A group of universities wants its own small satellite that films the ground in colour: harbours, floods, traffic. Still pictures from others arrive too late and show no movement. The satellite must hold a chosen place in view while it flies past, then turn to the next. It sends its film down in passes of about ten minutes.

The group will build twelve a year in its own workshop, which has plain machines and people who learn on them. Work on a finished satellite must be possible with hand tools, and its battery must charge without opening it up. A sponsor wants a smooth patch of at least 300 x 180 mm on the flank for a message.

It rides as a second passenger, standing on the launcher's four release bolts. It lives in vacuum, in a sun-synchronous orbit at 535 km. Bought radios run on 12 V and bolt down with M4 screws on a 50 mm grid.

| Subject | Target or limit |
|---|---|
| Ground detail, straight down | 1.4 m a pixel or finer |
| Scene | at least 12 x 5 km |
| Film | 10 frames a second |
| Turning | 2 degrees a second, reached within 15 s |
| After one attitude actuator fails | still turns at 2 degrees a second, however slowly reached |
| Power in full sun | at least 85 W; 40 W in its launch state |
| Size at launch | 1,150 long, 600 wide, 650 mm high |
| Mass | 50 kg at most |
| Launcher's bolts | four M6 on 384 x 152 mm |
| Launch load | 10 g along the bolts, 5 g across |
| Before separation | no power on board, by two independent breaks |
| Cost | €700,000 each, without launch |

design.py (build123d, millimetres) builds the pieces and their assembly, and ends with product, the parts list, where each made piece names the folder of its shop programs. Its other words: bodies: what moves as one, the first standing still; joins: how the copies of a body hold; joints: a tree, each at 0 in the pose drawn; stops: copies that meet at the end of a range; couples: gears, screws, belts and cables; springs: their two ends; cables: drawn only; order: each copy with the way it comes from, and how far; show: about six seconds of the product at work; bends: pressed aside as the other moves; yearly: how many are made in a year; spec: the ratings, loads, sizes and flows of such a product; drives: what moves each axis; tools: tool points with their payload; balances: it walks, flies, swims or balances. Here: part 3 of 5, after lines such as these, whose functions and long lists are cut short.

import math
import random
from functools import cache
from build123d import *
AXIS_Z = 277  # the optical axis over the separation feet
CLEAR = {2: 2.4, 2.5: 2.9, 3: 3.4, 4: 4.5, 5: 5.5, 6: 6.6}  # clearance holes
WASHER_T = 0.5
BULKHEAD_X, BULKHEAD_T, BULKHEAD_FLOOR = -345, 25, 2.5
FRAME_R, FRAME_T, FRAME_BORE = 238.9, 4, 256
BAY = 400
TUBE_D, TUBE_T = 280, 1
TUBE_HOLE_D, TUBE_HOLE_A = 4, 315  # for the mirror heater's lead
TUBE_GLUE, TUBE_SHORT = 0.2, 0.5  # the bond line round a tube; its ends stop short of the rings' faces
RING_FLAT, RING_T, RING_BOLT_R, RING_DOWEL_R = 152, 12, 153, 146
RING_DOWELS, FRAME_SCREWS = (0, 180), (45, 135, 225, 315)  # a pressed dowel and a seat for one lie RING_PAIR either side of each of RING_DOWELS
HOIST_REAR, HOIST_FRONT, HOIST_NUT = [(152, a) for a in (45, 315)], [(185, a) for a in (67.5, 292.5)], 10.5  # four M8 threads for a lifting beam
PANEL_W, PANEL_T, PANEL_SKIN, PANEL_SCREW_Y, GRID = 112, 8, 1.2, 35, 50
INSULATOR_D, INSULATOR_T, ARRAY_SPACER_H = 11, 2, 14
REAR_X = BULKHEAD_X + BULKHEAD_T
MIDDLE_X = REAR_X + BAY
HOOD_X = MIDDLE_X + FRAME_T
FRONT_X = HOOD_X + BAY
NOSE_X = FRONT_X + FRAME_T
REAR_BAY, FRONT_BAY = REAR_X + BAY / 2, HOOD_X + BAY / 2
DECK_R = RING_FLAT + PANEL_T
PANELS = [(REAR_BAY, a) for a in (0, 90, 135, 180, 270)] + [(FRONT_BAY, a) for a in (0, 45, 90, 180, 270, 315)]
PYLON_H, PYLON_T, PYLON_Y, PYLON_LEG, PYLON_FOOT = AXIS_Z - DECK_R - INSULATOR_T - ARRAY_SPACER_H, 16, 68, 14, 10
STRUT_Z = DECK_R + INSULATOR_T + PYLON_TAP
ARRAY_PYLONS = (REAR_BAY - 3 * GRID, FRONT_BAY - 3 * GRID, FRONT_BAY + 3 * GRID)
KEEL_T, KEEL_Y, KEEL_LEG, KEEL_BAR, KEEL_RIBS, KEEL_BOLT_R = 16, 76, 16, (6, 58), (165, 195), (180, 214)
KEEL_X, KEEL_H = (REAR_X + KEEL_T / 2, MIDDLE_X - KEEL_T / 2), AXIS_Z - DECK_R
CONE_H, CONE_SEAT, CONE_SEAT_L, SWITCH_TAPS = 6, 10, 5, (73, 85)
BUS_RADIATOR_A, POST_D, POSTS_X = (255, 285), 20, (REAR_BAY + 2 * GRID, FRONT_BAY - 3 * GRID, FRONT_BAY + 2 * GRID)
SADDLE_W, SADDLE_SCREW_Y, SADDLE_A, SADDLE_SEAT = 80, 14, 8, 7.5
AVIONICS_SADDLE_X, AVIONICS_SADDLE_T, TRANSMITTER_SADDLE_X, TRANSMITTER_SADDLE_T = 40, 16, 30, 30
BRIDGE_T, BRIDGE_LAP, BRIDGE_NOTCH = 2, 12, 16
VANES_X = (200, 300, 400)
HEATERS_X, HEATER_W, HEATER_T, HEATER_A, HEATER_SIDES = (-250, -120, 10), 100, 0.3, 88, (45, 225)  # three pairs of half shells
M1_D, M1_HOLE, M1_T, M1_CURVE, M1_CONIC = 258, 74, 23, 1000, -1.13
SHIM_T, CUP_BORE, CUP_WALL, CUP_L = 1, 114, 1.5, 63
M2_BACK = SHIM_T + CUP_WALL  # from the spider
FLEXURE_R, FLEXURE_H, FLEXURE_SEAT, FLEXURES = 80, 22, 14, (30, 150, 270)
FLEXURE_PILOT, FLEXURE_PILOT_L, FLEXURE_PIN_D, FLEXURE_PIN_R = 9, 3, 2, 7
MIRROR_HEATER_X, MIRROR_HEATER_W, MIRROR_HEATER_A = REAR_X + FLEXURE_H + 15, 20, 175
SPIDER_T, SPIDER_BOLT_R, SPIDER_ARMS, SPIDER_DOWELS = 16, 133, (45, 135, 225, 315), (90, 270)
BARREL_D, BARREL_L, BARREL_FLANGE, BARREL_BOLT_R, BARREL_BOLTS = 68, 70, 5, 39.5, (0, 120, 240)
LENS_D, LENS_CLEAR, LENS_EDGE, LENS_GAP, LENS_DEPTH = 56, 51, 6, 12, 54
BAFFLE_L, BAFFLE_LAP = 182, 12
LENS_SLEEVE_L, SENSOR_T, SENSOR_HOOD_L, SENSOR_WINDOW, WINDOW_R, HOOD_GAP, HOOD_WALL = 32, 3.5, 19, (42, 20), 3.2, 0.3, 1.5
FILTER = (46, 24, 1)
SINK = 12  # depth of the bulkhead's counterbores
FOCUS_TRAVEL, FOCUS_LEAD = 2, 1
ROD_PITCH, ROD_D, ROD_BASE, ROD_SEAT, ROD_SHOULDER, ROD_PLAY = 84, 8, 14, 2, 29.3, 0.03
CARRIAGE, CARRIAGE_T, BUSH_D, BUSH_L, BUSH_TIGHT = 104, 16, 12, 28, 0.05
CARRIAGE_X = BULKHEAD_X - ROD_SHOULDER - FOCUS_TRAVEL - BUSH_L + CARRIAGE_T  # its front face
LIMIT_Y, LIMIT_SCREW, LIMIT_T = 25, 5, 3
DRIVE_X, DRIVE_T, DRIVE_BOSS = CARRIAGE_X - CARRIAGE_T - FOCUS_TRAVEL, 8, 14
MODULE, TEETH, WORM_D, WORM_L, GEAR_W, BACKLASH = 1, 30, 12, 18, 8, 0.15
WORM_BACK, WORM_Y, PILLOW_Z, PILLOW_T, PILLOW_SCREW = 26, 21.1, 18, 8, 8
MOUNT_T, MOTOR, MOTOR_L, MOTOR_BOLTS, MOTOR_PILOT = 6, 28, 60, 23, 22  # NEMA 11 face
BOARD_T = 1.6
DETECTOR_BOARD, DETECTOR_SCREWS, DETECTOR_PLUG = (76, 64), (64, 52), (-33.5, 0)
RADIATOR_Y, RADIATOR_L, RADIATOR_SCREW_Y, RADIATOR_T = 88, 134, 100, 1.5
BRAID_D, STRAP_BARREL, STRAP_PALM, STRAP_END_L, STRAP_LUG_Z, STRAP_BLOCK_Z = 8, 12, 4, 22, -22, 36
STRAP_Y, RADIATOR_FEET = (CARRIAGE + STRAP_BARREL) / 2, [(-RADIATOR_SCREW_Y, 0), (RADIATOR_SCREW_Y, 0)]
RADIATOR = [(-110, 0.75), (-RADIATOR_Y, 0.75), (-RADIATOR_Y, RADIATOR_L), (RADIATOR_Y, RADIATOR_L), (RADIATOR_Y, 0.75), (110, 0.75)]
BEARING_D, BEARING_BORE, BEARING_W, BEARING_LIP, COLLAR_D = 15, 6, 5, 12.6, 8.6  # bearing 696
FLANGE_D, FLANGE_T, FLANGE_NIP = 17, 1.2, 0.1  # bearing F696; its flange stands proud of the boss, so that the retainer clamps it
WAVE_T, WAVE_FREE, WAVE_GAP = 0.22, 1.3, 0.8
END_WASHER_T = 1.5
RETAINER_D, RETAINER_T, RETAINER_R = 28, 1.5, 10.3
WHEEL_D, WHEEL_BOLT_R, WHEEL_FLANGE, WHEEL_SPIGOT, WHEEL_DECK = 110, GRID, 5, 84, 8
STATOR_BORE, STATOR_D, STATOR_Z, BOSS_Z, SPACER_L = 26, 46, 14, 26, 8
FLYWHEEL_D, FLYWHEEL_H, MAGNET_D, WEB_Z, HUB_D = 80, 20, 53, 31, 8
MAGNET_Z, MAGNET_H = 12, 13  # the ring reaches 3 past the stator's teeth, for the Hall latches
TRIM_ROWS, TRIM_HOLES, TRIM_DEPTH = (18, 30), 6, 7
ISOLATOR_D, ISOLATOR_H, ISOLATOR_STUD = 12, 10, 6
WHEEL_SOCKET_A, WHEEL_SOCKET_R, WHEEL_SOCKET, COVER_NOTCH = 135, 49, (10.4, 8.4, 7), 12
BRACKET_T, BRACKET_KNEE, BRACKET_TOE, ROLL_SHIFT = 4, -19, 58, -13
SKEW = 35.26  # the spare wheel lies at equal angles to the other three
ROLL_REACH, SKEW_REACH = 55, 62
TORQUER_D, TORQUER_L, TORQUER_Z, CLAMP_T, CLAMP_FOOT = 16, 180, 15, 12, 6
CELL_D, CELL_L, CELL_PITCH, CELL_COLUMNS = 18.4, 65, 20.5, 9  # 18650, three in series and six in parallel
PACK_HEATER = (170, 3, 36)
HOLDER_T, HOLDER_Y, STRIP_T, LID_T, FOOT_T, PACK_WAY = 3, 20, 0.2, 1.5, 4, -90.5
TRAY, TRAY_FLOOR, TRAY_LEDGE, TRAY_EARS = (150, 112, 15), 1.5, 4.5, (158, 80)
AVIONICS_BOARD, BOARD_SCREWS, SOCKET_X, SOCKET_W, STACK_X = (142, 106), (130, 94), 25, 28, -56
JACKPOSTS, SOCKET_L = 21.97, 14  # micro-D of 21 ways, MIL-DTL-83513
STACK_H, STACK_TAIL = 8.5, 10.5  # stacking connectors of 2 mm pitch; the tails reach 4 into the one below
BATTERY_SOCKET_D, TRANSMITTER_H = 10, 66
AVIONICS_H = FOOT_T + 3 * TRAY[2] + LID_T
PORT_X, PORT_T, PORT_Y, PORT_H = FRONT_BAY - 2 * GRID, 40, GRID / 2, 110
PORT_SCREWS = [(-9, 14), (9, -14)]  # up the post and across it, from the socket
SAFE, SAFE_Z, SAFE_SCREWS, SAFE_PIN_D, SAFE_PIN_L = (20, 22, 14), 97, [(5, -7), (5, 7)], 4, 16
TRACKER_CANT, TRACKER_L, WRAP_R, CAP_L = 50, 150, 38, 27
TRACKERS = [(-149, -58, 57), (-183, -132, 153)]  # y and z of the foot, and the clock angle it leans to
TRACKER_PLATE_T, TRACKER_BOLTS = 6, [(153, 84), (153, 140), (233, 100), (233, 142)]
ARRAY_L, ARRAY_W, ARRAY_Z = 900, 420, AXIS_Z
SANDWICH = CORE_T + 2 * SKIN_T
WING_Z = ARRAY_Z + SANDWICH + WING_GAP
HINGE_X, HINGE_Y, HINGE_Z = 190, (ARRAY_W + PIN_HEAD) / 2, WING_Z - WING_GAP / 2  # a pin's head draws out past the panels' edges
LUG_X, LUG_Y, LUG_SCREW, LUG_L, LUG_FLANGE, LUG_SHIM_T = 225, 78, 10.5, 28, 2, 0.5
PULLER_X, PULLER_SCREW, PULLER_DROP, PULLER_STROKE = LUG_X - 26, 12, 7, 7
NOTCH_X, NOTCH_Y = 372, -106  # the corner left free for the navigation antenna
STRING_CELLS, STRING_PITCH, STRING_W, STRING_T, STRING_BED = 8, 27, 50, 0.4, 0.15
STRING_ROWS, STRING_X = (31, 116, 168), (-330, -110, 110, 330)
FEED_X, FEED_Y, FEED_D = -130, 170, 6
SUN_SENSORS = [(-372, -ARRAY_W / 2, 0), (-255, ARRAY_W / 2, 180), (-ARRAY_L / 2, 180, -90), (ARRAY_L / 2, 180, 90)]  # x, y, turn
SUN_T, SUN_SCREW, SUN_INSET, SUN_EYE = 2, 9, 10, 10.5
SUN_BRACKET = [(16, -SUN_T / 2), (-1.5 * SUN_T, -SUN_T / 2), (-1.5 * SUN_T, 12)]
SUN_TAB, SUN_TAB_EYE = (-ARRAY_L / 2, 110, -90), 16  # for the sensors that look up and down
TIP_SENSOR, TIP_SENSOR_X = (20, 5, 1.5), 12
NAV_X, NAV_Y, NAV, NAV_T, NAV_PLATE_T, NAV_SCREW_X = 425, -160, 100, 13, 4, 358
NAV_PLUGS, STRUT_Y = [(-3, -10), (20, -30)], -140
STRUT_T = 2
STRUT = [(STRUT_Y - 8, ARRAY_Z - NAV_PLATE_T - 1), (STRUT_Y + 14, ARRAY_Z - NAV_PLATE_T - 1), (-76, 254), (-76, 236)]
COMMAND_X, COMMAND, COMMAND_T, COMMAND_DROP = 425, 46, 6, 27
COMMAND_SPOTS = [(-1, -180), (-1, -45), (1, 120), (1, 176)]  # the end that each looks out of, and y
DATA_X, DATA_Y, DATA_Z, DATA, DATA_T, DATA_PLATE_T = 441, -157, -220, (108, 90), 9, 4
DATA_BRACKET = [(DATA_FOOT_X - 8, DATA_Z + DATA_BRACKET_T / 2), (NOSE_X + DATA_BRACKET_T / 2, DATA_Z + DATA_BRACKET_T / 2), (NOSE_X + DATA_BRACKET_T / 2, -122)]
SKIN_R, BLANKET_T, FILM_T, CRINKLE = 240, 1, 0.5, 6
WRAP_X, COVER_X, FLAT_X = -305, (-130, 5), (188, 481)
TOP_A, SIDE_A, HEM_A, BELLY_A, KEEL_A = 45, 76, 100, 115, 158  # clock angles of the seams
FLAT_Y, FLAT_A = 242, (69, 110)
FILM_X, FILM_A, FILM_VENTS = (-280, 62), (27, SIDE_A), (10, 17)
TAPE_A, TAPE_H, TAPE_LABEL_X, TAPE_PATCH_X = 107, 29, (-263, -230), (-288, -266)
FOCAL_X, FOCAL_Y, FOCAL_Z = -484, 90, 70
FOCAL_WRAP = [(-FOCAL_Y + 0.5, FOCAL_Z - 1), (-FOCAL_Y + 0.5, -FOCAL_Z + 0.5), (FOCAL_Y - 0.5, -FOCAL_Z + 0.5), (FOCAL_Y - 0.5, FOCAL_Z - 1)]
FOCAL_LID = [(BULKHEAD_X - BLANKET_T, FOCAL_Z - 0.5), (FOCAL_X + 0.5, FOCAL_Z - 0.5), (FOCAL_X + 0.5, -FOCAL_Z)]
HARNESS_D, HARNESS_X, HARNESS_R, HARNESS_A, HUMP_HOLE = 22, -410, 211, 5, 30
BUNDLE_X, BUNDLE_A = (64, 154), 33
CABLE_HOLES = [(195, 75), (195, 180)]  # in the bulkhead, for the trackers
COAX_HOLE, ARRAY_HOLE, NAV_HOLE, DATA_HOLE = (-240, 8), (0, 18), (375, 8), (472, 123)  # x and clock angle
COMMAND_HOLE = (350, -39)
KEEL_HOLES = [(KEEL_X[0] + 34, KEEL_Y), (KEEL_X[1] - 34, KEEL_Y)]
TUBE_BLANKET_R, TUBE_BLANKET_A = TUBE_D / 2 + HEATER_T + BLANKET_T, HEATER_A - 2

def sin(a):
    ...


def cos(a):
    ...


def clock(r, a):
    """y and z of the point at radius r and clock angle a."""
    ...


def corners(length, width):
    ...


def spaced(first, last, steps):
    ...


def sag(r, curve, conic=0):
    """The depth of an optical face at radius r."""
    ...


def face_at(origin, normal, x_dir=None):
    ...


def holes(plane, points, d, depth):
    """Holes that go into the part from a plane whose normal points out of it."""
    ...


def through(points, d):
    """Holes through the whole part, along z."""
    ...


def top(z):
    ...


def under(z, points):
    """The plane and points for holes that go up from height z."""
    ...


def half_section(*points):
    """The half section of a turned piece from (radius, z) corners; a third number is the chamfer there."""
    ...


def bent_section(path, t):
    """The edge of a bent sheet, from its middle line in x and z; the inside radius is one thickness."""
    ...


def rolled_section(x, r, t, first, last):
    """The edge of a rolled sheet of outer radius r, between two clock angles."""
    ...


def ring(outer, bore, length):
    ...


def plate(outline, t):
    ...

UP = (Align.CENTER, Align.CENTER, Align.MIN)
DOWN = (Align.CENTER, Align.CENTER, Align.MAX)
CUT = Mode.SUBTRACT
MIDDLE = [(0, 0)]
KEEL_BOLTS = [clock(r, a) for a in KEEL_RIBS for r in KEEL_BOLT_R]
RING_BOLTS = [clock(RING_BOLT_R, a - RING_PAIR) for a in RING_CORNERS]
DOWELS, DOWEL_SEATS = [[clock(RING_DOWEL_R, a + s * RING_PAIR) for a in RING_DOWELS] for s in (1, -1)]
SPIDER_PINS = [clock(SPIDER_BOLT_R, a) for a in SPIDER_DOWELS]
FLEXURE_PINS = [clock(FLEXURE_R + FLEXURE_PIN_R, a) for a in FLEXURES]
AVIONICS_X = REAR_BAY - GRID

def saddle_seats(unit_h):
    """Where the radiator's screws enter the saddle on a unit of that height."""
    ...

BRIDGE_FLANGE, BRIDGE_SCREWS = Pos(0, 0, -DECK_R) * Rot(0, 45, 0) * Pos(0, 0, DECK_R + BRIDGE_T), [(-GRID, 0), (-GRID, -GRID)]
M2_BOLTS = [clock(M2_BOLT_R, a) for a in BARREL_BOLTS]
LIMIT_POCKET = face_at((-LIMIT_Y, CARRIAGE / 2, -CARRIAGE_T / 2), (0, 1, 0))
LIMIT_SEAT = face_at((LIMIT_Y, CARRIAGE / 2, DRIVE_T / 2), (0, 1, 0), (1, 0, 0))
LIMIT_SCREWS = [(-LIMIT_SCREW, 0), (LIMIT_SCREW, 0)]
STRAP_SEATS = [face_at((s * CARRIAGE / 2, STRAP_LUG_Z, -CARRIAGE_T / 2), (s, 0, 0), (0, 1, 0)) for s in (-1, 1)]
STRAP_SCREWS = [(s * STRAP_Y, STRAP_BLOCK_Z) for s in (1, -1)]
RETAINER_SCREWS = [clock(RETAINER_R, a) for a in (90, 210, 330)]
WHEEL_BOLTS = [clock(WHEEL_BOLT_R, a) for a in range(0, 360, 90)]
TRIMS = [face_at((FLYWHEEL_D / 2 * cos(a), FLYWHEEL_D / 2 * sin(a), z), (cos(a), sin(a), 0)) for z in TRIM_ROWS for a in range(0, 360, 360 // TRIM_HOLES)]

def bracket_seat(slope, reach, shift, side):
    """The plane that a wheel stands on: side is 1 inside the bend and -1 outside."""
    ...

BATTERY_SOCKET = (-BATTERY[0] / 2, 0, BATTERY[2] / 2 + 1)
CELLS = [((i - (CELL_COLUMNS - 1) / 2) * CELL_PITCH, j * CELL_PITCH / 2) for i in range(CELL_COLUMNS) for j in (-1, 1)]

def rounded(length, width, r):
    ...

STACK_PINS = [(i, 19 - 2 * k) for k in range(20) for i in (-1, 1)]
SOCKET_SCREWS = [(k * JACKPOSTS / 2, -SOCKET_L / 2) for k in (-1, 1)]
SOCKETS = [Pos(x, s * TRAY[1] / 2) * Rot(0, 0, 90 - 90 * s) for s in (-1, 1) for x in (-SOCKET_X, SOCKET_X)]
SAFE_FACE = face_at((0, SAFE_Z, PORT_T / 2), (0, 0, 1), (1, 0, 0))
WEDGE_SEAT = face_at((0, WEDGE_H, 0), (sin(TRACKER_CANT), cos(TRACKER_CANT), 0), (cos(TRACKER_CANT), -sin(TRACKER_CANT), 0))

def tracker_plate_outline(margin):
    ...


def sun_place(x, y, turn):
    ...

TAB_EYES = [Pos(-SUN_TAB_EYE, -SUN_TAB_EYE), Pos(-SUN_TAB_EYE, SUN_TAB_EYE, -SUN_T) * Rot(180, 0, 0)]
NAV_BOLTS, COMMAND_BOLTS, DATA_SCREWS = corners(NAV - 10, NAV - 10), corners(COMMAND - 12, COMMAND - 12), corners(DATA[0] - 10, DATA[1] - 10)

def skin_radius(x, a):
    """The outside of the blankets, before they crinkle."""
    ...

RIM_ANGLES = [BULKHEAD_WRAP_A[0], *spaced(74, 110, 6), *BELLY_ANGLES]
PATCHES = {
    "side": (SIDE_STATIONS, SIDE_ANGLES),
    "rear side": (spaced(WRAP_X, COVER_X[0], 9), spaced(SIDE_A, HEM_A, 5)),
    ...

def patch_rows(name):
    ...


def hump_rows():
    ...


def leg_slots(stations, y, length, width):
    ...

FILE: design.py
@cache
def make_tube_blanket():
    """Two lie over the heaters and even out the tube's temperature; the heaters' leads pass between them"""
    with BuildPart() as part:
        extrude(rolled_section(0, TUBE_BLANKET_R, BLANKET_T, -TUBE_BLANKET_A, TUBE_BLANKET_A), BAY / 2 - RING_T - 2, dir=(1, 0, 0), both=True)
    return part.part


@cache
def make_top_blanket():
    with BuildPart() as part:
        extrude(rolled_section(WRAP_X, SKIN_R, BLANKET_T, -TOP_A, TOP_A), NOSE_X - WRAP_X, dir=(1, 0, 0))
        leg_slots(ARRAY_PYLONS, PYLON_Y, PYLON_T, PYLON_LEG)
        with Locations(Rot(TOP_A, 0, 0) * Pos(PORT_X, 0, SKIN_R)):
            Box(PORT_T + 2, 2 * PORT_Y + 50, 40, mode=CUT)
        for x, a in (COAX_HOLE, ARRAY_HOLE, NAV_HOLE, COMMAND_HOLE):
            holes(face_at((x, *clock(SKIN_R + 1, a)), (0, *clock(1, a))), MIDDLE, 26, 5)
    return part.part


@cache
def make_keel_blanket():
    with BuildPart() as part:
        extrude(rolled_section(BULKHEAD_X, SKIN_R, BLANKET_T, KEEL_A - 180, 180 - KEEL_A), NOSE_X - BULKHEAD_X, dir=(1, 0, 0))
        leg_slots(KEEL_X, KEEL_Y, KEEL_T, KEEL_LEG)
        holes(top(SKIN_R + 1), [(x, -y) for x, y in KEEL_HOLES], 12, 24)
    return part.part


@cache
def make_shoulder_blanket():
    with BuildPart() as part:
        extrude(rolled_section(WRAP_X, SKIN_R, BLANKET_T, TOP_A, SIDE_A), COVER_X[1] - WRAP_X, dir=(1, 0, 0))
    return part.part


@cache
def make_message_sheet():
    """Pricked in rows, so that the air under it gets out."""
    rows, columns = spaced(*FILM_A, 2 * FILM_VENTS[0])[1::2], spaced(*FILM_X, 2 * FILM_VENTS[1])[1::2]
    with BuildPart() as part:
        extrude(rolled_section(FILM_X[0], SKIN_R + FILM_T, FILM_T, *FILM_A), FILM_X[1] - FILM_X[0], dir=(1, 0, 0))
        with Locations(*[Rot(a, 0, 0) * Pos(x, 0, SKIN_R) for a in rows for x in columns]):
            Cylinder(0.5, 4, mode=CUT)
    return part.part


@cache
def make_name_sheet():
    with BuildPart() as part:
        Box(FLAT_X[1] - FLAT_X[0], FLAT_Y * (cos(FLAT_A[0]) / sin(FLAT_A[0]) - cos(FLAT_A[1]) / sin(FLAT_A[1])), FILM_T, align=(Align.MIN, Align.MAX, Align.MIN))
    return part.part


@cache
def make_tape_flag():
    with BuildPart() as part:
        with BuildSketch():
            Polygon((4, 0), (44, 5), (38, 40), (0, 40), align=None)
        extrude(amount=FILM_T)
    return part.part


def tape(first, last):
    with BuildPart() as part:
        Box(last - first, TAPE_H, FILM_T, align=UP)
    return part.part


@cache
def make_tape_label():
    return tape(*TAPE_LABEL_X)


@cache
def make_tape_patch():
    return tape(*TAPE_PATCH_X)


def end_outline(x, angles):
    """The blankets' outline at station x: round, but for the given clock angles."""
    with BuildSketch() as sketch:
        Circle(SKIN_R)
        Polygon((0, 0), *[clock(skin_radius(x, a) + 0.1, a) for a in angles], align=None)
    return sketch.sketch


@cache
def make_front_blanket():
    with BuildPart() as part:
        extrude(end_outline(NOSE_X, [63, *FLAT_A, BELLY_A]), BLANKET_T, dir=(0, 0, 1))
        through(MIDDLE, FRAME_BORE + 2)
        through([clock(*h) for h in HOIST_FRONT], 22)
        with Locations((DATA_Y, DATA_BRACKET[2][1] + 1)):
            Box(DATA[1] + 2, 110, 4, align=(Align.CENTER, Align.MAX, Align.CENTER), mode=CUT)
    return part.part


@cache
def make_rear_blanket():
    with BuildPart() as part:
        extrude(end_outline(BULKHEAD_X, RIM_ANGLES), BLANKET_T, dir=(0, 0, 1))
        extrude(tracker_plate_outline(8), BLANKET_T, dir=(0, 0, 1), mode=CUT)
        Box(2 * FOCAL_Y - 6, 2 * FOCAL_Z - 6, 4, mode=CUT)
        Box(2 * RADIATOR[-1][0] + 2, 46, 4, mode=CUT)
        through([clock(*h) for h in CABLE_HOLES], 17)
        through([clock(*h) for h in HOIST_REAR], 22)
        through(KEEL_BOLTS, 12)
        through([clock(HARNESS_R, HARNESS_A)], HARNESS_D + 3)
    return part.part


@cache
def make_focal_blanket():
    """Both sides and the bottom of the focal-plane box; its y runs forward."""
    length = BULKHEAD_X - FOCAL_X - 2 * BLANKET_T
    with BuildPart() as part:
        extrude(bent_section(FOCAL_WRAP, BLANKET_T), length, dir=(0, 1, 0))
        with Locations((0, length, 0)):
            Box(2 * FOCAL_Y + 2, 8, 50, mode=CUT)
    return part.part


@cache
def make_focal_lid_blanket():
    """Top and back of the focal-plane box."""
    with BuildPart() as part:
        extrude(bent_section(FOCAL_LID, BLANKET_T), FOCAL_Y, both=True)
        with Locations((-416, 0, FOCAL_Z)):
            Box(72, 84, 4, mode=CUT)
        with Locations((FOCAL_X, 0, 0)):  # the radiator's window
            Box(4, 2 * RADIATOR_Y - 12, 112, mode=CUT)
    return part.part


@cache
def make_blanket_button():
    with BuildPart() as part:
        revolve(half_section((0, 0), (3.5, 0), (3.5, 2.5, 1.2), (0, 2.5)), Axis.Z)
    return part.part


@cache
def make_potting_pad():
    return plate(rounded(26, 18, 7), 2)


@cache
def make_staking_dab():
    return plate(rounded(7, 10, 3), 2)


# ---------------------------------------------------------------- bought parts
HEADS = {2: (3.8, 2, 1.5), 2.5: (4.5, 2.5, 2), 3: (5.5, 3, 2.5), 4: (7, 4, 3), 5: (8.5, 5, 4), 6: (10, 6, 5)}  # ISO 4762: across, high, key


def key_socket(z, key, depth):
    with BuildSketch() as hexagon:
        RegularPolygon(key / 2, 6, major_radius=False)
    return Pos(0, 0, z - depth) * hexagon.sketch


@cache
def make_screw(name):
    """Socket screws by their standard name: cap, button, countersunk or set."""
    kind, size = name.split(" M")
    d, length = map(float, size.split("x"))
    tip = [(d / 2, -length, 0.12 * d), (0, -length)]
    if kind == "ISO4762":
        head, high, key = HEADS[d]
        outline = [(0, high), (head / 2, high, 0.08 * d), (head / 2, 0), (d / 2, 0), *tip]
    elif kind == "ISO7380":
        high, key = 0.55 * d, 0.65 * d
        outline = [(0, high), (0.4 * d, high), (0.72 * d, 0.68 * high), (0.95 * d, 0.15 * high), (0.95 * d, 0), (d / 2, 0), *tip]
    elif kind == "ISO10642":
        high, key = 0, 0.65 * d
        outline = [(0, 0), (1.12 * d, 0), (d / 2, -0.62 * d), *tip]
    else:
        high, key = 0, d / 2
        outline = [(0, 0), (d / 2, 0), *tip]
    with BuildPart() as part:
        revolve(half_section(*outline), Axis.Z)
        extrude(key_socket(high, key, 0.4 * d), d, mode=CUT)
    return part.part


@cache
def make_dowel(d):
    with BuildPart() as part:
        revolve(half_section((0, 0), (d / 2, 0, d / 10), (d / 2, 4 * d, d / 10), (0, 4 * d)), Axis.Z)
    return part.part


@cache
def make_washer():
    return ring(7, 3.2, WASHER_T)


@cache
def make_e_clip():
    with BuildPart() as part:
        add(ring(7, 3.2, 0.6))
        Box(5, 2.7, 2, align=(Align.MIN, Align.CENTER, Align.CENTER), mode=CUT)
    return part.part


@cache
def make_bearing_inner():
    return ring(8.9, BEARING_BORE, BEARING_W)


@cache
def make_bearing_outer():
    with BuildPart() as part:
        add(ring(BEARING_D, 9.4, BEARING_W))
        holes(top(BEARING_W), MIDDLE, BEARING_LIP, 0.3)
        holes(*under(0, MIDDLE), BEARING_LIP, 0.3)
    return part.part


@cache
def make_flanged_outer():
    with BuildPart() as part:
        add(make_bearing_outer())
        with Locations((0, 0, BEARING_W - FLANGE_T)):
            add(ring(FLANGE_D, BEARING_D - 1, FLANGE_T))
    return part.part


@cache
def make_wave_spring():
    """Three waves, drawn free. Its gap squeezes it by 0.5, or by 0.26 with the narrowest bearings: 25 to 13 N of preload"""
    def section(a):
        z = (WAVE_FREE - WAVE_T) / 2 * cos(3 * a)
        return Pos(0, 0, z) * Rot(0, 0, a) * half_section((5.85, -WAVE_T / 2), (7.35, -WAVE_T / 2), (7.35, WAVE_T / 2), (5.85, WAVE_T / 2))
    with BuildPart() as part:
        for first in range(0, 360, 120):
            loft([section(a) for a in spaced(first, first + 120, 12)], clean=False)
    return part.part


@cache
def make_wheel_isolator():
    """Silicone between two steel ends, with an M4 stud below and an M4 thread above."""
    r = ISOLATOR_D / 2
    with BuildPart() as part:
        revolve(half_section((0, -ISOLATOR_STUD), (2, -ISOLATOR_STUD, 0.4), (2, 0), (r, 0), (r, 2), (r - 1, 3), (r - 1, ISOLATOR_H - 3), (r, ISOLATOR_H - 2), (r, ISOLATOR_H), (0, ISOLATOR_H)), Axis.Z)
        holes(top(ISOLATOR_H), MIDDLE, 4, 6.5)
    return part.part

@cache
def make_wheel_stator():
    """Twelve wound teeth on a yoke."""
    with BuildPart() as part:
        add(ring(STATOR_BORE + 6, STATOR_BORE, BOSS_Z - STATOR_Z - 2 * FLANGE_NIP))
        with Locations((0, 0, (BOSS_Z - STATOR_Z) / 2)):
            with PolarLocations(STATOR_D / 2 - 4.4, 12):
                Box(8, 6.5, 10)
    return part.part


@cache
def make_magnet_ring():
    return ring(MAGNET_D, STATOR_D + 1, MAGNET_H)


@cache
def make_round_socket():
    """A keyed micro-circular socket that lies on a board; its mouth points to +z."""
    with BuildPart() as part:
        Box(*WHEEL_SOCKET, align=DOWN)
        add(ring(8, 5.6, 7))
        Cylinder(4, 3, align=UP)
    return part.part


@cache
def make_wall_socket(hole):
    """A keyed circular socket; its spigot points to -z, and lines the wall that it passes."""
    r = hole / 2
    with BuildPart() as part:
        revolve(half_section((0, -7), (r - 0.05, -7), (r - 0.05, 0), (r + 1, 0), (r + 1, 7), (r - 0.2, 7), (r - 0.2, 3), (0, 3)), Axis.Z)
    return part.part


@cache
def make_port_socket():
    """The charging socket under its dust cap."""
    with BuildPart() as part:
        revolve(half_section((0, -20), (5.95, -20), (5.95, 0), (12, 0), (12, 4), (10, 4), (10, 14, 3), (0, 14)), Axis.Z)
        with BuildSketch():
            SlotCenterPoint((0, 0), PORT_SCREWS[0], 7)
        extrude(amount=2)
        through(PORT_SCREWS, CLEAR[3])
    return part.part


@cache
def make_micro_d():
    """Right-angle socket with two jack posts, and two M2 threads underneath; its 21 tails are left out"""
    with BuildPart() as part:
        Box(SOCKET_W, SOCKET_L, TRAY[2] - TRAY_LEDGE - BOARD_T - 0.2, align=(Align.CENTER, Align.MAX, Align.MIN))
        with BuildSketch(face_at((0, 0, 4.4), (0, 1, 0), (1, 0, 0))):
            Trapezoid(17.4, 6.4, 80)
            with GridLocations(JACKPOSTS, 0, 2, 1):
                Circle(1.6)
        extrude(amount=5)
        holes(*under(0, SOCKET_SCREWS), 2, 6)
    return part.part


@cache
def make_stack_connector(tail):
    """Forty sockets above; their tails pass through the board."""
    with BuildPart() as part:
        Box(4.4, 40.4, STACK_H, align=UP)
        holes(top(STACK_H), STACK_PINS, 0.6, 6)
        with Locations(*STACK_PINS):
            Cylinder(0.25, tail, align=DOWN)
    return part.part


@cache
def make_hoist_nut():
    """A self-clinching nut M8; its shank, at +z, is pressed into the frame from behind."""
    with BuildPart() as part:
        revolve(half_section((4, -5.5), (6.35, -5.5, 0.4), (6.35, 0), (HOIST_NUT / 2 + 0.04, 0), (HOIST_NUT / 2 + 0.04, 2.2), (4, 2.2)), Axis.Z)
    return part.part


@cache
def make_feed_through():
    """Two insulated terminals that pass a panel, flush with both its faces."""
    with BuildPart() as part:
        Cylinder(FEED_D / 2, SANDWICH, align=UP)
    return part.part


@cache
def make_limit_switch():
    """Two Hall switches in an arm over the carriage's edge. They trip 0.2 before its stops, and give the focus its home."""
    with BuildPart() as part:
        Box(16, DRIVE_T, LIMIT_T, align=UP)
        with Locations((0, DRIVE_T / 2, 0.5)):
            Box(8, FOCUS_TRAVEL + CARRIAGE_T / 2 + 5, LIMIT_T - 0.5, align=(Align.CENTER, Align.MIN, Align.MIN))
        through(LIMIT_SCREWS, CLEAR[2])
    return part.part


@cache
def make_limit_magnet():
    with BuildPart() as part:
        Cylinder(1.5, 2, align=UP)
    return part.part


@cache
def make_cap_band():
    """An elastic hem, stretched by a fifth: it presses the cap on with 15 N, and 9 N pull it off."""
    return ring(2 * WRAP_R + 2.8, 2 * WRAP_R + 0.8, 6)


@cache
def make_lens(front, back):
    """A meniscus, hollow towards +z, with flat lands at its edge."""
    r, clear = LENS_D / 2, LENS_CLEAR / 2
    low, high = (0, -sag(clear, back)), (0, LENS_EDGE - sag(clear, front))
    with BuildPart() as part:
        with BuildSketch(Plane.XZ):
            with BuildLine():
                TangentArc(low, (clear, 0), tangent=(1, 0))
                Polyline((clear, 0), (r, 0), (r, LENS_EDGE), (clear, LENS_EDGE))
                TangentArc(high, (clear, LENS_EDGE), tangent=(1, 0))
                Line(high, low)
            make_face()
        revolve(axis=Axis.Z)
    return part.part


@cache
def make_grommet():
    """For a hole of 12 in the bulkhead's floor."""
    with BuildPart() as part:
        revolve(half_section((3, -1.5), (8, -1.5), (8, 0), (6, 0), (6, BULKHEAD_FLOOR), (6.7, BULKHEAD_FLOOR), (6.7, BULKHEAD_FLOOR + 1.5), (5.5, BULKHEAD_FLOOR + 3.5), (3, BULKHEAD_FLOOR + 3.5)), Axis.Z)
    return part.part


@cache
def make_tube_grommet():
    """Grips the mirror heater's lead in the tube's wall"""
    bore, neck, lip = 0.8, TUBE_HOLE_D / 2, TUBE_HOLE_D / 2 + 1
    with BuildPart() as part:
        revolve(half_section((bore, -TUBE_T - 1), (neck, -TUBE_T - 1), (lip - 0.5, -TUBE_T), (neck, -TUBE_T), (neck, 0), (lip, 0), (lip, 1), (bore, 1)), Axis.Z)
    return part.part


@cache
def make_image_sensor():
    with BuildPart() as part:
        Box(50, 30, SENSOR_T, align=UP)
        with Locations((0, 0, SENSOR_T)):
            Box(38.4, 16, 1, mode=CUT)
    return part.part


@cache
def make_infrared_filter():
    """Passes 420 to 680 nm, so that the sensor's dyes see true colour; it moves the focus back by 0.3"""
    with BuildPart() as part:
        Box(*FILTER, align=UP)
    return part.part


@cache
def make_strap_lug():
    """Crimped on a heat strap's braid, which leaves at +x"""
    with BuildPart() as part:
        Box(STRAP_BARREL + 4, STRAP_BARREL, STRAP_PALM, align=UP)
        with Locations((STRAP_END_L, 0)):
            Box(STRAP_END_L - 8, STRAP_BARREL, STRAP_BARREL, align=(Align.MAX, Align.CENTER, Align.MIN))
        through(MIDDLE, CLEAR[4])
    return part.part


STRAP_THREAD = 11


@cache
def make_strap_block():
    """Crimped on the braid's other end, at -z; a screw from outside draws it against the radiator"""
    with BuildPart() as part:
        Box(STRAP_BARREL + 2, STRAP_BARREL + 2, STRAP_END_L, align=DOWN)
        holes(top(0), MIDDLE, 4, STRAP_THREAD)
    return part.part


@cache
def make_focus_motor():
    """Stepper and encoder; its face is at z = 0."""
    with BuildPart() as part:
        extrude(rounded(MOTOR, MOTOR, 2), MOTOR_L - 12)
        Cylinder(11, MOTOR_L, align=UP)
        Cylinder(MOTOR_PILOT / 2, 2, align=DOWN)
        holes(*under(-2, MIDDLE), 5.2, 12)
        holes(*under(0, corners(MOTOR_BOLTS, MOTOR_BOLTS)), 2.5, 5)
    return part.part


@cache
def make_motor_shaft():
    with BuildPart() as part:
        revolve(half_section((0, 9.9), (2.49, 9.9), (2.49, -20, 0.3), (0, -20)), Axis.Z)
    return part.part


@cache
def make_tube_heater():
    with BuildPart() as part:
        extrude(rolled_section(-HEATER_W / 2, TUBE_D / 2 + HEATER_T, HEATER_T, -HEATER_A, HEATER_A), HEATER_W, dir=(1, 0, 0))
    return part.part


@cache
def make_mirror_heater():
    """A band round the primary's rim"""
    with BuildPart() as part:
        extrude(rolled_section(-MIRROR_HEATER_W / 2, M1_D / 2 + HEATER_T, HEATER_T, -MIRROR_HEATER_A, MIRROR_HEATER_A), MIRROR_HEATER_W, dir=(1, 0, 0))
    return part.part


@cache
def make_battery_heater():
    """A silicone mat, squeezed between the two layers of cells so that it touches every one"""
    with BuildPart() as part:
        Box(*PACK_HEATER)
        through(CELLS, CELL_D)
    return part.part


@cache
def make_torquer_rod():
    with BuildPart() as part:
        revolve(half_section((0, -TORQUER_L / 2), (TORQUER_D / 2, -TORQUER_L / 2, 1), (TORQUER_D / 2, TORQUER_L / 2, 1), (0, TORQUER_L / 2)), Axis.Z)
    return part.part


@cache
def make_cell():
    """An 18650 in its sleeve, with an insulating ring round its cap."""
    with BuildPart() as part:
        revolve(half_section((0, 0), (CELL_D / 2, 0, 0.4), (CELL_D / 2, CELL_L - 1.2, 0.4), (3.3, CELL_L - 1.2), (3.3, CELL_L), (0, CELL_L)), Axis.Z)
    return part.part


@cache
def make_cell_guard():
    with BuildPart() as part:
        Box(60, 24, 3, align=UP)
    return part.part


@cache
def make_unit(pitch, height):
    """A boxed unit with four feet on the grid and a socket at its rear end."""
    with BuildPart() as part:
        extrude(rounded(pitch + 12, PANEL_W, 4), FOOT_T)
        extrude(rounded(pitch + 12, 88, 4), height)
        with Locations((-pitch / 2 - 6, 0, 24)):
            Box(12, SOCKET_W, 9)
        through(corners(pitch, 2 * GRID), CLEAR[4])
    return part.part


HEAT_FACE_SCREWS, HEAT_FACE_THREAD = corners(2 * TRANSMITTER_SADDLE_X, 2 * SADDLE_SCREW_Y), 9


@cache
def make_transmitter():
    """Its amplifier lies under its top, which has four M4 threads"""
    with BuildPart() as part:
        add(make_unit(2 * GRID, TRANSMITTER_H))
        holes(top(TRANSMITTER_H), HEAT_FACE_SCREWS, 4, HEAT_FACE_THREAD)
    return part.part


SAFE_MOUTH = face_at((-SAFE[0] / 2, 0, SAFE[2] / 2), (-1, 0, 0), (0, 1, 0))


@cache
def make_safe_switch():
    """Two poles, held open while the pin is in."""
    with BuildPart() as part:
        extrude(rounded(*SAFE[:2], 1), SAFE[2])
        holes(SAFE_MOUTH, MIDDLE, SAFE_PIN_D + 0.1, SAFE_PIN_L + 1)
        through(SAFE_SCREWS, CLEAR[3])
    return part.part


@cache
def make_safe_pin():
    """A ball detent keeps it in its switch. It is pulled on the launcher, once the separation switches are pressed in."""
    r = SAFE_PIN_D / 2
    with BuildPart() as part:
        revolve(half_section((0, -SAFE_PIN_L), (r, -SAFE_PIN_L, 1), (r, 0), (4, 0), (4, 8), (6, 8, 0.5), (6, 12, 1), (0, 12)), Axis.Z)
    return part.part


SWITCH_SCREWS = [(h - SWITCH_TAPS[0], 0) for h in SWITCH_TAPS]


@cache
def make_separation_switch():
    """Its plunger, at +x, is held in by the launcher."""
    reach = KEEL_H - SWITCH_TAPS[0]
    with BuildPart() as part:
        Box(reach - 8, 14, 10, align=(Align.MIN, Align.CENTER, Align.MIN))
        with Locations((-4, 0, 0)):
            Box(4, 14, 10, align=(Align.MIN, Align.CENTER, Align.MIN))
        with Locations(Pos(reach - 8, 0, 5) * Rot(0, 90, 0)):
            Cylinder(2, 8, align=UP)
        through(SWITCH_SCREWS, CLEAR[3])
    return part.part


@cache
def make_tracker_head():
    with BuildPart() as part:
        Cylinder(20.95, 14, align=UP)
        with Locations((0, 0, 14)):
            Box(12, 12, 2, mode=CUT)
    return part.part


@cache
def make_tracker_lens():
    with BuildPart() as part:
        Cylinder(17, 30, align=UP)
        with Locations((0, 0, 68)):
            Sphere(40, mode=CUT)
    return part.part


@cache
def make_cell_string():
    """Eight cells with cropped corners, joined by silver strips: 15 V when hot and old. Its blocking diode lies in the last corner.
    A bed of silicone on polyimide film insulates it from the skin, and lets the skin grow under the cells."""
    length = STRING_PITCH * STRING_CELLS
    with BuildPart() as part:
        Box(length + 1, STRING_W + 1, STRING_BED, align=UP)
        with BuildSketch() as cells:
            with GridLocations(STRING_PITCH, 0, STRING_CELLS, 1):
                Rectangle(STRING_PITCH - 1.2, STRING_W)
            chamfer(cells.vertices().group_by(Axis.Y)[0], 5)
            Rectangle(length - STRING_PITCH, 6)
            with Locations((length / 2 - 1.2, 1 - STRING_W / 2)):
                Rectangle(2, 2)
        extrude(amount=STRING_T)
    return part.part


@cache
def make_pin_puller():
    """Its flange, at z = 0, lies under the fixed panel; the pin leaves at +x."""
    with BuildPart() as part:
        Box(44, 2 * PULLER_SCREW + 8, 2, align=DOWN)
        Box(44, 16, 2 * PULLER_DROP, align=DOWN)
        holes(Plane.YZ.offset(22), [(0, -PULLER_DROP)], 4.05, 9 + PULLER_STROKE)
        through([(0, -PULLER_SCREW), (0, PULLER_SCREW)], CLEAR[3])
    return part.part


@cache
def make_release_pin():
    with BuildPart() as part:
        revolve(half_section((0, -9), (2, -9), (2, 8, 0.5), (0, 8)), Axis.Z)
    return part.part


@cache
def make_sun_sensor():
    with BuildPart() as part:
        extrude(rounded(22, 30, 1), 1.5)
        Box(15, 13, 3, align=UP)
        with Locations((-7.5, 11.5), (7.5, 11.5)):  # the potted ends of its leads
            Cylinder(3, 3, align=UP)
        through([(0, -SUN_EYE), (0, SUN_EYE)], CLEAR[2])
    return part.part


@cache
def make_tip_sensor():
    """Bonded to the edge that becomes the open wing's tip; it takes over from the side sensor, which the open wing shades"""
    with BuildPart() as part:
        Box(*TIP_SENSOR, align=UP)
    return part.part


def sma_plugs(points, length):
    """SMA plugs, 8 across flats, with their sleeves, below z = 0."""
    with Locations(*points):
        Cylinder(4.5, length / 2, align=DOWN)
        Cylinder(2.8, length, align=DOWN)


@cache
def make_navigation_antenna():
    with BuildPart() as part:
        extrude(rounded(NAV, NAV, 3), NAV_T)
        sma_plugs(NAV_PLUGS, 30)
        through(NAV_BOLTS, CLEAR[3])
    return part.part


@cache
def make_navigation_patch():
    with BuildPart() as part:
        extrude(rounded(80, 80, 4), 8)
        extrude(rounded(72, 72, 4), 13)
        with Locations(*corners(58, 58)):
            Cylinder(2.5, 15, align=UP)
    return part.part


@cache
def make_command_antenna():
    with BuildPart() as part:
        extrude(rounded(COMMAND, COMMAND, 2), COMMAND_T)
        sma_plugs(MIDDLE, 34)
        through(COMMAND_BOLTS, CLEAR[2])
    return part.part


@cache
def make_data_antenna():
    with BuildPart() as part:
        extrude(rounded(*DATA, 3), DATA_T)
        sma_plugs([(-20, 25)], 9)
        through(DATA_SCREWS, CLEAR[3])
    return part.part


@cache
def make_array_connector():
    """The array's plug and socket, wrapped in tape; it lies on the top blanket."""
    first, last = BUNDLE_X
    with BuildPart() as part:
        for x, width, height in ((first, 34, 30), (first + 18, 54, 40), (last - 25, 56, 38), (last, 30, 22)):
            with BuildSketch(Plane.YZ.offset(x)):
                with Locations((0, SKIN_R - 8)):
                    RectangleRounded(width, height, 8, align=(Align.CENTER, Align.MIN))
        loft(ruled=True)
        Cylinder(SKIN_R, 4 * last, rotation=(0, 90, 0), mode=CUT)
    return part.part


# ---------------------------------------------------------------- where the copies stand
HOME = Pos(0, 0, AXIS_Z)
FLIP = Rot(180, 0, 0)
UPRIGHT = Plane.YZ.location


def station(x):
    """On the optical axis, with z forward."""
    return HOME * Plane.YZ.offset(x).location


def rearward(x):
    """On the optical axis, with z backward."""
    return HOME * face_at((x, 0, 0), (-1, 0, 0), (0, -1, 0)).location


def deck(x, a):
    """On the equipment panel at clock angle a."""
    return HOME * Rot(a, 0, 0) * Pos(x, 0, DECK_R)


def at(frame, points, z=0, turn=Location()):
    return [frame * Pos(*p, z) * turn for p in points]


def each(frames, points, z=0, turn=Location()):
    return [place for frame in frames for place in at(frame, points, z, turn)]


def seat(origin, normal, x_dir=None):
    return face_at(origin, normal, x_dir).location


def patch_place(name, turn=0):
    angles = PATCHES[name][1]
    return HOME * Rot((angles[0] + angles[-1]) / 2 + turn, 0, 0)


def on_facet(frame, rows, i, j):
    """In the middle of one facet of a blanket, facing out."""
    a, b, c, d = rows[0][i][j], rows[0][i + 1][j], rows[0][i + 1][j + 1], rows[0][i][j + 1]
    return frame * seat((a + b + c + d) / 4, (c - a).cross(b - d))


def string_spots(side):
    spots = [(x, y) for y in STRING_ROWS[:2] for x in STRING_X] + [(x, STRING_ROWS[2]) for x in (STRING_X[0], 0, STRING_X[-1])]
    return [(x, side * y) for x, y in spots if x < STRING_X[-1] or side * y > NOTCH_Y]


BULKHEAD, CARRIAGE_AT, DRIVE = station(BULKHEAD_X), station(CARRIAGE_X), rearward(DRIVE_X)
RINGS = [station(REAR_X), station(MIDDLE_X - RING_T), rearward(HOOD_X + RING_T), rearward(FRONT_X)]
LENSES = [BULKHEAD * Pos(0, 0, LENS_DEPTH - BARREL_FLANGE - LENS_EDGE - k * (LENS_EDGE + LENS_GAP)) for k in range(3)]
DECKS = [deck(*p) for p in PANELS]
PYLONS = [deck(x, 0) * Pos(0, 0, INSULATOR_T) * UPRIGHT for x in ARRAY_PYLONS]
KEELS = [deck(x, 180) * UPRIGHT for x in KEEL_X]
POSTS = [deck(x, sum(BUS_RADIATOR_A) / 2) for x in POSTS_X]
STANDING = Rot(-90, 0, 0)  # a screw that goes down along a side profile's y
PYLON_FEET = each(PYLONS, [(k * GRID, 0) for k in (-1, 0, 1)], 0, STANDING)
FLEXURE_PLACES = [station(REAR_X) * Rot(0, 0, a) * Pos(0, FLEXURE_R) for a in FLEXURES]
RADIATOR_AT = rearward(BULKHEAD_X - INSULATOR_T)
STRAP_LUGS, STRAP_BLOCKS = [CARRIAGE_AT * edge.location for edge in STRAP_SEATS], at(RADIATOR_AT, STRAP_SCREWS, RADIATOR_L - RADIATOR_T / 2)
WORM = DRIVE * seat((-WORM_Y, 0, WORM_BACK), (0, 1, 0), (1, 0, 0))
PILLOWS = [DRIVE * seat((-WORM_Y, s * PILLOW_Z, WORM_BACK), (0, -s, 0), (0, 0, -1)) for s in (-1, 1)]
MOUNT = DRIVE * seat((-WORM_Y, CARRIAGE / 2, WORM_BACK), (0, 1, 0), (0, 0, -1))
COUPLING = WORM * Pos(0, 0, PILLOW_Z + PILLOW_T + 3)
SIDEWAYS = Rot(0, -90, 0)  # z to -x
ROLL_BRACKET, SKEW_BRACKET = deck(REAR_BAY + 2 * GRID, 90), deck(REAR_BAY, 135)
WHEEL_NAMES = ["roll", "pitch", "yaw", "skew"]
WHEEL_SEATS = [ROLL_BRACKET * bracket_seat(90, ROLL_REACH, ROLL_SHIFT, -1).location * Rot(0, 0, 135), deck(REAR_BAY - 2 * GRID, 90) * Rot(0, 0, 90),
               deck(REAR_BAY - 2 * GRID, 180) * Rot(0, 0, 90), SKEW_BRACKET * bracket_seat(SKEW, SKEW_REACH, 0, 1).location * Rot(0, 0, 135)]
WHEELS = each(WHEEL_SEATS, MIDDLE, ISOLATOR_H)
BEARINGS = each(WHEELS, MIDDLE, WHEEL_DECK) + [DRIVE * Pos(0, 0, DRIVE_BOSS - k * BEARING_W) for k in (2, 1)] + each(PILLOWS, MIDDLE, -BEARING_W)
RETAINERS = at(DRIVE, MIDDLE, DRIVE_BOSS) + each(WHEELS, MIDDLE, BOSS_Z)
SHAFT_ENDS = at(DRIVE, MIDDLE, WORM_BACK + GEAR_W / 2 + 8) + each(WHEELS, MIDDLE, WHEEL_DECK, FLIP)
TORQUERS = [deck(REAR_BAY, 0) * Pos(0, GRID / 2), deck(FRONT_BAY - GRID / 2, 0) * Rot(0, 0, 90), deck(REAR_BAY + 2.5 * GRID, 270) * Rot(0, 0, 90)]
CLAMPS = each(TORQUERS, [(-GRID, 0), (GRID, 0)], 0, UPRIGHT)
AVIONICS, BATTERY_AT = deck(AVIONICS_X, 270), deck(FRONT_BAY + GRID, 90) * Pos(0, 0, INSULATOR_T)
TRAYS = [AVIONICS * Pos(0, 0, FOOT_T + k * TRAY[2]) for k in range(3)]
BOARDS = each(TRAYS, MIDDLE, TRAY_LEDGE)
MICRO_DS = [b * Pos(0, 0, BOARD_T) * socket for b in BOARDS for socket in SOCKETS]
PACK = BATTERY_AT * Pos(0, 0, BATTERY_SOCKET[2]) * Rot(-90, 0, 0)  # z along the cells
BRIDGE_AT = deck(FRONT_BAY + 2 * GRID, 315) * Rot(0, 0, 90)
UNITS = {"Transmitter": (deck(FRONT_BAY, 270), 2 * GRID, TRANSMITTER_H), "Transponder": (BRIDGE_AT * Rot(0, 0, -90) * Pos(0, 0, BRIDGE_T), 2 * GRID, 45),
         "Gyro unit": (deck(FRONT_BAY + GRID / 2, 180), GRID, 45), "Navigation receiver": (deck(FRONT_BAY + 1.5 * GRID, 0), GRID, 32)}
AVIONICS_SADDLES = at(AVIONICS, [(s * AVIONICS_SADDLE_X, 0) for s in (-1, 1)], AVIONICS_H, UPRIGHT)
TRANSMITTER_SADDLES = at(UNITS["Transmitter"][0], [(s * TRANSMITTER_SADDLE_X, 0) for s in (-1, 1)], TRANSMITTER_H, UPRIGHT)
# Feet between two thermal washers, and their thickness
WARM_FEET = {"Pylon": (PYLON_FEET, PYLON_FOOT), "Radiator": (at(RADIATOR_AT, RADIATOR_FEET), RADIATOR_T), "Battery tray": (at(BATTERY_AT, corners(2 * GRID, 2 * GRID)), FOOT_T)}
ON_WASHERS = {name: each(feet, MIDDLE, t + INSULATOR_T) for name, (feet, t) in WARM_FEET.items()}
PORT = deck(PORT_X, 45) * Pos(0, PORT_Y) * UPRIGHT
SAFE_AT = PORT * SAFE_FACE.location
SWITCHES = [k * seat((-KEEL_Y - KEEL_LEG / 2, SWITCH_TAPS[0], 0), (-1, 0, 0), (0, 1, 0)) for k in KEELS]
WEDGES = [HOME * seat((BULKHEAD_X - TRACKER_PLATE_T, y, z), (0, -cos(a), -sin(a)), (0, *clock(1, a))) for y, z, a in TRACKERS]
SIGHTS = [w * WEDGE_SEAT.location * Rot(0, 0, turn) for w, turn in zip(WEDGES, (0, 180))]
ARRAY, WING, WING_TOP = [HOME * Pos(0, 0, z) for z in (ARRAY_Z, WING_Z, WING_Z + SANDWICH)]
HINGES = [HOME * Pos(i * HINGE_X, s * HINGE_Y, HINGE_Z) * Rot(0, 0, 90 + 90 * s) for s in (-1, 1) for i in (-1, 1)]
ALONG = Rot(0, 90, 0)  # z to +x
LUGS = [(i * LUG_X, s * LUG_Y) for s in (-1, 1) for i in (-1, 1)]
PULLERS = [ARRAY * Pos(i * PULLER_X, s * LUG_Y) * Rot(0, 0, 90 - 90 * i) for s in (-1, 1) for i in (-1, 1)]
SUN_BRACKETS = [ARRAY * sun_place(*s) for s in SUN_SENSORS]
SUN_EYES = [b * Pos(SUN_BRACKET[-1][0] - SUN_T / 2, 0, SANDWICH) * SIDEWAYS for b in SUN_BRACKETS] + [ARRAY * sun_place(*SUN_TAB) * eye for eye in TAB_EYES]
COMMAND_BRACKETS = [ARRAY * Pos(end * COMMAND_X, y) * Rot(0, 0, 90 + 90 * end) for end, y in COMMAND_SPOTS]
COMMANDS = each(COMMAND_BRACKETS, MIDDLE, -COMMAND_DROP, SIDEWAYS)
NAVIGATION, DATA_PLATE = ARRAY * Pos(NAV_X, NAV_Y), HOME * Pos(DATA_X, DATA_Y, DATA_Z - DATA_PLATE_T)
STRUT_ENDS = [ARRAY * Pos(ARRAY_PYLONS[2], STRUT_Y, -NAV_PLATE_T - STRUT_T) * FLIP, HOME * seat((ARRAY_PYLONS[2], STRUT[-1][0] - STRUT_T / 2, STRUT_Z), (0, -1, 0))]
HUMP_AT = HOME * Pos(0, 0, FOCAL_Z)
TAPE_FACET = HOME * Rot((TAPE_A + BELLY_A) / 2, 0, 0) * Pos(0, 0, SKIN_R * cos((BELLY_A - TAPE_A) / 2))
# Facets that carry a button, by blanket
BUTTONS = {"Raised cover-1": [on_facet(patch_place("cover"), patch_rows("cover"), *f) for f in ((3, 1), (6, 0), (6, 1), (8, 1), (4, 2), (1, 4), (0, 5), (4, 5), (8, 5), *[(10, j) for j in range(2, 7)])],
           "Hem blanket-1": [on_facet(patch_place("hem"), patch_rows("hem"), *f) for f in ((1, 0), (4, 0), (6, 1))],
           "Bulkhead blanket-1": [on_facet(patch_place("bulkhead"), patch_rows("bulkhead"), *f) for f in ((1, 1), (2, 0), (2, 3), (0, 4), (1, 5), (0, 7), (2, 8), (2, 9), (1, 11))],
           "Belly blanket-1": [on_facet(patch_place("belly"), patch_rows("belly"), *f) for f in ((14, 0), (17, 3), (19, 2), (20, 3), (22, 1), (23, 1))],
           "Hump blanket-1": [on_facet(HUMP_AT, hump_rows(), *f) for f in ((0, 11), (2, 14), (3, 15))],
           "Focal lid blanket-1": at(HUMP_AT, [(-476, -70), (-445, -66)]),
           "Shoulder blanket-1": [HOME * seat((-292, *clock(SKIN_R, a)), (0, *clock(1, a))) for a in (48, 59)],
           "Focal blanket-1": [HOME * seat((x, -FOCAL_Y, z), (0, -1, 0)) for x, z in ((-476, 40), (-440, 28), (-406, 40))]}

AT = {
    # structure
    "Bulkhead": [BULKHEAD],
    "Telescope tube": [station(x + TUBE_SHORT) for x in (REAR_X, HOOD_X)],
    "Tube ring": RINGS,
    "Ring frame": [station(MIDDLE_X), station(FRONT_X)],
    "Hood vane": [station(x) for x in VANES_X],
    "Tube heater": [HOME * Rot(a, 0, 0) * Pos(x, 0, 0) for a in HEATER_SIDES for x in HEATERS_X],
    "Tube blanket": [HOME * Rot(a, 0, 0) * Pos(REAR_BAY, 0, 0) for a in HEATER_SIDES],
    "Dowel": at(station(REAR_X - 8), DOWEL_SEATS) + at(station(MIDDLE_X - 6), DOWELS) + at(station(MIDDLE_X + 0.5), SPIDER_PINS),
    "Ring screw": at(BULKHEAD, RING_BOLTS, SINK - 2, FLIP) + at(station(HOOD_X + RING_T), RING_BOLTS),
    "Frame screw": each([station(HOOD_X), station(NOSE_X)], [clock(RING_DOWEL_R, a) for a in FRAME_SCREWS]),
    "Hoist nut": at(station(FRONT_X), [clock(*h) for h in HOIST_FRONT]),
    "Equipment panel": DECKS,
    "Panel insulator": each(DECKS, [(s * (BAY - RING_T) / 2, 0) for s in (-1, 1)], -PANEL_T),
    "Panel screw": each(DECKS, corners(BAY - RING_T, 2 * PANEL_SCREW_Y)),
    "Pylon": PYLONS,
    "Thermal washer": [foot * Pos(0, 0, z) for feet, t in WARM_FEET.values() for foot in feet for z in (-INSULATOR_T, t)],
    "Array spacer": each(PYLONS, [(s * PYLON_Y, PYLON_H) for s in (-1, 1)], 0, STANDING),
    "Pylon screw": ON_WASHERS["Pylon"],
    "Separation foot": KEELS,
    "Separation cone": each(KEELS, [(s * KEEL_Y, KEEL_H - CONE_H) for s in (-1, 1)], 0, STANDING),
    "Rear keel screw": at(BULKHEAD, KEEL_BOLTS, SINK - 2, FLIP),
    "Front keel screw": at(station(HOOD_X), KEEL_BOLTS),
    "Grommet": at(BULKHEAD, [clock(*h) for h in CABLE_HOLES]),
    "Heat post": POSTS,
    "Bus radiator": [HOME * Rot(sum(BUS_RADIATOR_A) / 2, 0, 0)],
    "Transmitter radiator": [HOME * Rot(sum(BUS_RADIATOR_A) / 2, 0, 0)],
    "Post screw": each(POSTS, MIDDLE, SKIN_R - DECK_R),
    "Avionics saddle": AVIONICS_SADDLES,
    "Transmitter saddle": TRANSMITTER_SADDLES,
    "Saddle screw": (at(AVIONICS, corners(2 * AVIONICS_SADDLE_X, 2 * SADDLE_SCREW_Y), AVIONICS_H - LID_T, FLIP)
                     + [place * screw.offset(BLANKET_T).location for places, h in ((AVIONICS_SADDLES, AVIONICS_H), (TRANSMITTER_SADDLES, TRANSMITTER_H)) for place in places for screw in saddle_seats(h)]),
    "Transmitter screw": at(UNITS["Transmitter"][0], HEAT_FACE_SCREWS, TRANSMITTER_H + SADDLE_SEAT),
    "Heat bridge": [BRIDGE_AT],
    "Bridge screw": at(BRIDGE_AT * BRIDGE_FLANGE, BRIDGE_SCREWS),
    # telescope
    "Mirror flexure": FLEXURE_PLACES,
    "Flexure dowel": at(station(REAR_X), FLEXURE_PINS, -2 * FLEXURE_PIN_D),
    "Flexure screw": at(BULKHEAD, [clock(FLEXURE_R, a) for a in FLEXURES], SINK, FLIP),
    "Primary mirror": [station(REAR_X + FLEXURE_H)],
    "Tube grommet": [HOME * Rot(TUBE_HOLE_A, 0, 0) * Pos(MIRROR_HEATER_X, 0, TUBE_D / 2)],
    "Mirror heater": [HOME * Rot(TUBE_HOLE_A, 0, 0) * Pos(MIRROR_HEATER_X, 0, 0)],
    "Spider": [station(HOOD_X)],
    "Secondary shim": at(rearward(HOOD_X), M2_BOLTS),
    "Secondary baffle": [rearward(HOOD_X - SHIM_T)],
    "Secondary mirror": [rearward(HOOD_X - M2_BACK)],
    "Spider screw": at(station(HOOD_X), [clock(SPIDER_BOLT_R, a) for a in SPIDER_ARMS], SPIDER_T),
    "Secondary screw": at(station(HOOD_X), M2_BOLTS, SPIDER_T),
    "Corrector barrel": [BULKHEAD],
    "Front lens": LENSES[:1],
    "Field lens": LENSES[1:],

    "Lens spacer": [BULKHEAD * Pos(0, 0, LENS_DEPTH - BARREL_FLANGE - k * (LENS_EDGE + LENS_GAP)) for k in (1, 2)],
    "Lens sleeve": at(LENSES[-1], MIDDLE, -LENS_SLEEVE_L),
    "Barrel screw": at(BULKHEAD, [clock(BARREL_BOLT_R, a) for a in BARREL_BOLTS], -BARREL_FLANGE, FLIP),
    "Primary baffle": [station(BULKHEAD_X - BARREL_FLANGE + BARREL_L - BAFFLE_LAP)],
    # focus
    "Guide rod": at(rearward(BULKHEAD_X), corners(ROD_PITCH, ROD_PITCH)),
    "Rod screw": at(BULKHEAD, corners(ROD_PITCH, ROD_PITCH), BULKHEAD_T - SINK),
    "Carriage": [CARRIAGE_AT],
    "Guide bush": at(CARRIAGE_AT, corners(ROD_PITCH, ROD_PITCH), -CARRIAGE_T),
    "Focus spring": at(CARRIAGE_AT, corners(ROD_PITCH, ROD_PITCH)[::3]),
    "Focus nut": at(CARRIAGE_AT, MIDDLE, -CARRIAGE_T),
    "Detector board": [CARRIAGE_AT],
    "Image sensor": at(CARRIAGE_AT, MIDDLE, BOARD_T),
    "Sensor hood": at(CARRIAGE_AT, MIDDLE, BOARD_T + SENSOR_T),
    "Infrared filter": at(CARRIAGE_AT, MIDDLE, BOARD_T + SENSOR_T + HOOD_WALL),
    "Limit magnet": at(CARRIAGE_AT * LIMIT_POCKET.location, MIDDLE, -2),
    "Limit switch": [DRIVE * LIMIT_SEAT.location],
    "Limit screw": at(DRIVE * LIMIT_SEAT.location, LIMIT_SCREWS, LIMIT_T),
    "Detector screw": at(CARRIAGE_AT, corners(*DETECTOR_SCREWS), BOARD_T),
    "Drive plate": [DRIVE],
    "Drive screw": at(DRIVE, corners(ROD_PITCH, ROD_PITCH), DRIVE_T),
    "Lead screw": [DRIVE],
    "Worm wheel": at(DRIVE, MIDDLE, WORM_BACK),
    "Worm": [WORM],
    "Worm pillow": PILLOWS,
    "Pillow screw": at(DRIVE * Pos(-WORM_Y, 0), corners(2 * PILLOW_SCREW, 2 * PILLOW_Z + PILLOW_T), 3.5, FLIP),
    "Coupling": [COUPLING],
    "Set screw": [DRIVE * Pos(-7, 0, WORM_BACK + GEAR_W / 2 + 4) * SIDEWAYS, COUPLING * Pos(-7, 0, 4) * SIDEWAYS, COUPLING * Pos(-6.5, 0, 14) * SIDEWAYS],
    "Motor mount": [MOUNT],
    "Mount screw": at(MOUNT, [(WORM_BACK - DRIVE_T / 2, s * PILLOW_SCREW) for s in (-1, 1)], MOUNT_T),
    "Focus motor": at(MOUNT, MIDDLE, MOUNT_T),
    "Motor shaft": at(MOUNT, MIDDLE, MOUNT_T),
    "Motor screw": at(MOUNT, corners(MOTOR_BOLTS, MOTOR_BOLTS), 0, FLIP),
    "Radiator": [RADIATOR_AT],
    "Radiator screw": ON_WASHERS["Radiator"],
    "Strap lug": STRAP_LUGS,
    "Strap block": STRAP_BLOCKS,
    "Strap screw": each(STRAP_LUGS, MIDDLE, STRAP_PALM) + each(STRAP_BLOCKS, MIDDLE, RADIATOR_T),
    # bearings of the wheels, the lead screw and the worm
    "Bearing inner ring": BEARINGS,
    "Bearing outer ring": BEARINGS,
    "Flanged bearing inner ring": each(WHEELS, MIDDLE, BOSS_Z - BEARING_W),
    "Flanged bearing outer ring": each(WHEELS, MIDDLE, BOSS_Z - BEARING_W),
    "Bearing retainer": RETAINERS,
    "Retainer screw": each(RETAINERS, RETAINER_SCREWS, RETAINER_T),
    "End washer": SHAFT_ENDS,
    "End screw": each(SHAFT_ENDS, MIDDLE, END_WASHER_T),
    # reaction wheels
    "Wheel base": WHEELS,
    "Wheel cover": WHEELS,
    "Flywheel": WHEELS,
    "Wheel shaft": WHEELS,
    "Inner spacer": each(WHEELS, MIDDLE, WHEEL_DECK + BEARING_W),
    "Wave spring": each(WHEELS, MIDDLE, WHEEL_DECK - WAVE_GAP / 2),
    "Trim screw": [w * trim.offset(-1).location for w in WHEELS for trim in TRIMS[:: TRIM_HOLES + 2]],
    "Wheel isolator": each(WHEEL_SEATS, WHEEL_BOLTS),
    "Wheel stator": each(WHEELS, MIDDLE, STATOR_Z),
    "Magnet ring": each(WHEELS, MIDDLE, MAGNET_Z),
    "Hall board": each(WHEELS, MIDDLE, WHEEL_DECK),
